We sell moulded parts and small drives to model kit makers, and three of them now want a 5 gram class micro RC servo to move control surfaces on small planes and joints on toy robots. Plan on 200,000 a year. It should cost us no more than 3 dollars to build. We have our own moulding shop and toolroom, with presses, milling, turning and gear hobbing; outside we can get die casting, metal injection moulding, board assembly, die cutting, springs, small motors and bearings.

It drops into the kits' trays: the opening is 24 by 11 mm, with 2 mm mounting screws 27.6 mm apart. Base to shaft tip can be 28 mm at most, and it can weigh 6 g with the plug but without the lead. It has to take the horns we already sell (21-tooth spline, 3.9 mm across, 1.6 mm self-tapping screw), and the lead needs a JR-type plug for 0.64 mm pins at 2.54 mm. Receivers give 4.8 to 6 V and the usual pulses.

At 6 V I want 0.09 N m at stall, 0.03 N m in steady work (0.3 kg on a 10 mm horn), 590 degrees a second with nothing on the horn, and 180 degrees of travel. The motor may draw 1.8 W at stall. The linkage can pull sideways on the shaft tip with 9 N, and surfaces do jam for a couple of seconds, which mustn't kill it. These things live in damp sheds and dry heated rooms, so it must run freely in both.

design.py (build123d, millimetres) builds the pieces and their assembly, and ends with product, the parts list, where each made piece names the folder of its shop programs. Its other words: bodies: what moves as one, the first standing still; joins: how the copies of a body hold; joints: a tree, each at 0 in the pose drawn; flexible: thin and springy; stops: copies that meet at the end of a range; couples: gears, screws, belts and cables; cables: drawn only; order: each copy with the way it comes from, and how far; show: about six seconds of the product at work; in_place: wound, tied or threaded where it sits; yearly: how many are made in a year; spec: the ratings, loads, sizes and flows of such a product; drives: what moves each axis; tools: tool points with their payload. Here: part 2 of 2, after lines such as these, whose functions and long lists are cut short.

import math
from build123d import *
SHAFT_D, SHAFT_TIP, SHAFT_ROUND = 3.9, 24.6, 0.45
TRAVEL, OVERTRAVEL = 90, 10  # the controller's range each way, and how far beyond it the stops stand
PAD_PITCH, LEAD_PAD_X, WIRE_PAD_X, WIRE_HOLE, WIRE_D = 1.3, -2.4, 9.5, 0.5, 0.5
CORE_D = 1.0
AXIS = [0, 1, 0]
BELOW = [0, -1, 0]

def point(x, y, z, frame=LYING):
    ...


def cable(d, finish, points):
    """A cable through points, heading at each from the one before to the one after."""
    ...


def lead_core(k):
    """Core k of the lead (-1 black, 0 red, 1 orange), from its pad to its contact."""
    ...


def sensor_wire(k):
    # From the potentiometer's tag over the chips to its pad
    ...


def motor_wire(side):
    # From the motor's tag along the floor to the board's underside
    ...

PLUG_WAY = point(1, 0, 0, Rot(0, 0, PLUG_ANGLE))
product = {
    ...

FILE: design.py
    # Rails
    #   VM, 4.8 to 6 V, 0.3 A at stall and 0.55 A for the instant of a reversal: receiver, plug, red core, J1.2; returns by J1.1 and the black core
    #   3V3, 7 mA: regulator U2, for the controller U1 and the potentiometer
    # Motor: H-bridge Q1 to Q4 (0.63 A), interlocked by Q5 and Q6, M1.1 and M1.2, red and blue wires
    # Potentiometer: RV1.1 (3V3), RV1.2 (wiper, to U1's 12-bit ADC: 0.05 degrees a count) and RV1.3 (ground), red, white and black wires
    # Command: pulses at 50 Hz, 1 to 2 ms for 90 degrees and 0.5 to 2.5 ms for the whole travel, orange core, J1.3, R1, U1. There is no brake and no stop button.
    # U1 holds the neutral and span that the final test trims, keeps every command within the travel, and cuts the drive to a third after 2 s of stall
    "cables": [
        *[cable(CORE_D, colour, lead_core(k)) for k, colour in ((-1, "#202126 plastic"), (0, "#9c2435 plastic"), (1, "#d9582e plastic"))],
        *[cable(WIRE_D, colour, sensor_wire(k)) for k, colour in ((-1, "red plastic"), (0, "white plastic"), (1, "black plastic"))],
        *[cable(WIRE_D, colour, motor_wire(side)) for side, colour in ((1, "red plastic"), (-1, "blue plastic"))],
    ],
    "order": [
        {"put": ["Middle case-1"]},
        {"put": ["Main pin-1", "First pin-1"], "from": AXIS, "travel": 6},  # the main pin's ram stops on the deck
        {"group": "motor", "steps": [{"put": ["Motor can-1", "Motor shaft-1"]}, {"put": ["Motor pinion-1"], "from": AXIS, "travel": 4}]},
        {"put": ["@motor"], "from": BELOW, "travel": 14},
        {"put": ["Potentiometer-1", "Sensor shaft-1"], "from": BELOW, "travel": 20},
        {"put": ["Insulating strip-1"], "from": BELOW, "travel": 8},
        # Plastic-safe PTFE grease, 30 mg in all, goes on both pins, the sensor shaft, all teeth and thrust faces, and the output journal
        {"put": ["Second gear-1"], "from": AXIS, "travel": 10},
        {"put": ["First gear-1"], "from": AXIS, "travel": 10},
        {"put": ["Third gear-1"], "from": AXIS, "travel": 10},
        {"put": ["Fourth gear-1"], "from": AXIS, "travel": 10},
        {"put": ["Output gear-1"], "from": AXIS, "travel": 10},
        {"put": ["Top case-1"], "from": AXIS, "travel": 16},
        {"put": ["Top screw-1", "Top screw-2"], "from": AXIS, "travel": 18},
        {"put": ["Control board-1"], "from": BELOW, "travel": 6},
        {"put": ["Bottom cover-1"], "from": BELOW, "travel": 6},
        {"put": ["Base screw-1", "Base screw-2"], "from": BELOW, "travel": 15},
        {"put": ["Label-1"], "in_place": "wound"},  # a flat sticker, wrapped once round three sides
        {"group": "plug", "steps": [{"put": ["Plug housing-1"]}, {"put": ["Plug contact-1", "Plug contact-2", "Plug contact-3"], "from": PLUG_WAY, "travel": 15}]},
        {"put": ["@plug"], "from": [0, 0, 1], "travel": 30},
    ],
    "show": [
        {"move": {"output": 45}, "seconds": 0.8},
        {"move": {"output": -45}, "seconds": 1.2},
        {"move": {"output": TRAVEL}, "seconds": 1.4},
        {"move": {"output": -TRAVEL}, "seconds": 1.7},
        {"move": {"output": 0}, "seconds": 0.9},
    ],
    "spec": {
        "grams": 5.2,
        "volts": 6,
        "watts": 1.8,
        "loads": [
            {"joint": "output", "newton_metres": 0.09},
            {"on": "Output gear-1", "newtons": 9, "way": [0, 0, 1], "at": point(0, 0, SHAFT_TIP)},  # the linkage's pull at stall
        ],
    },
}
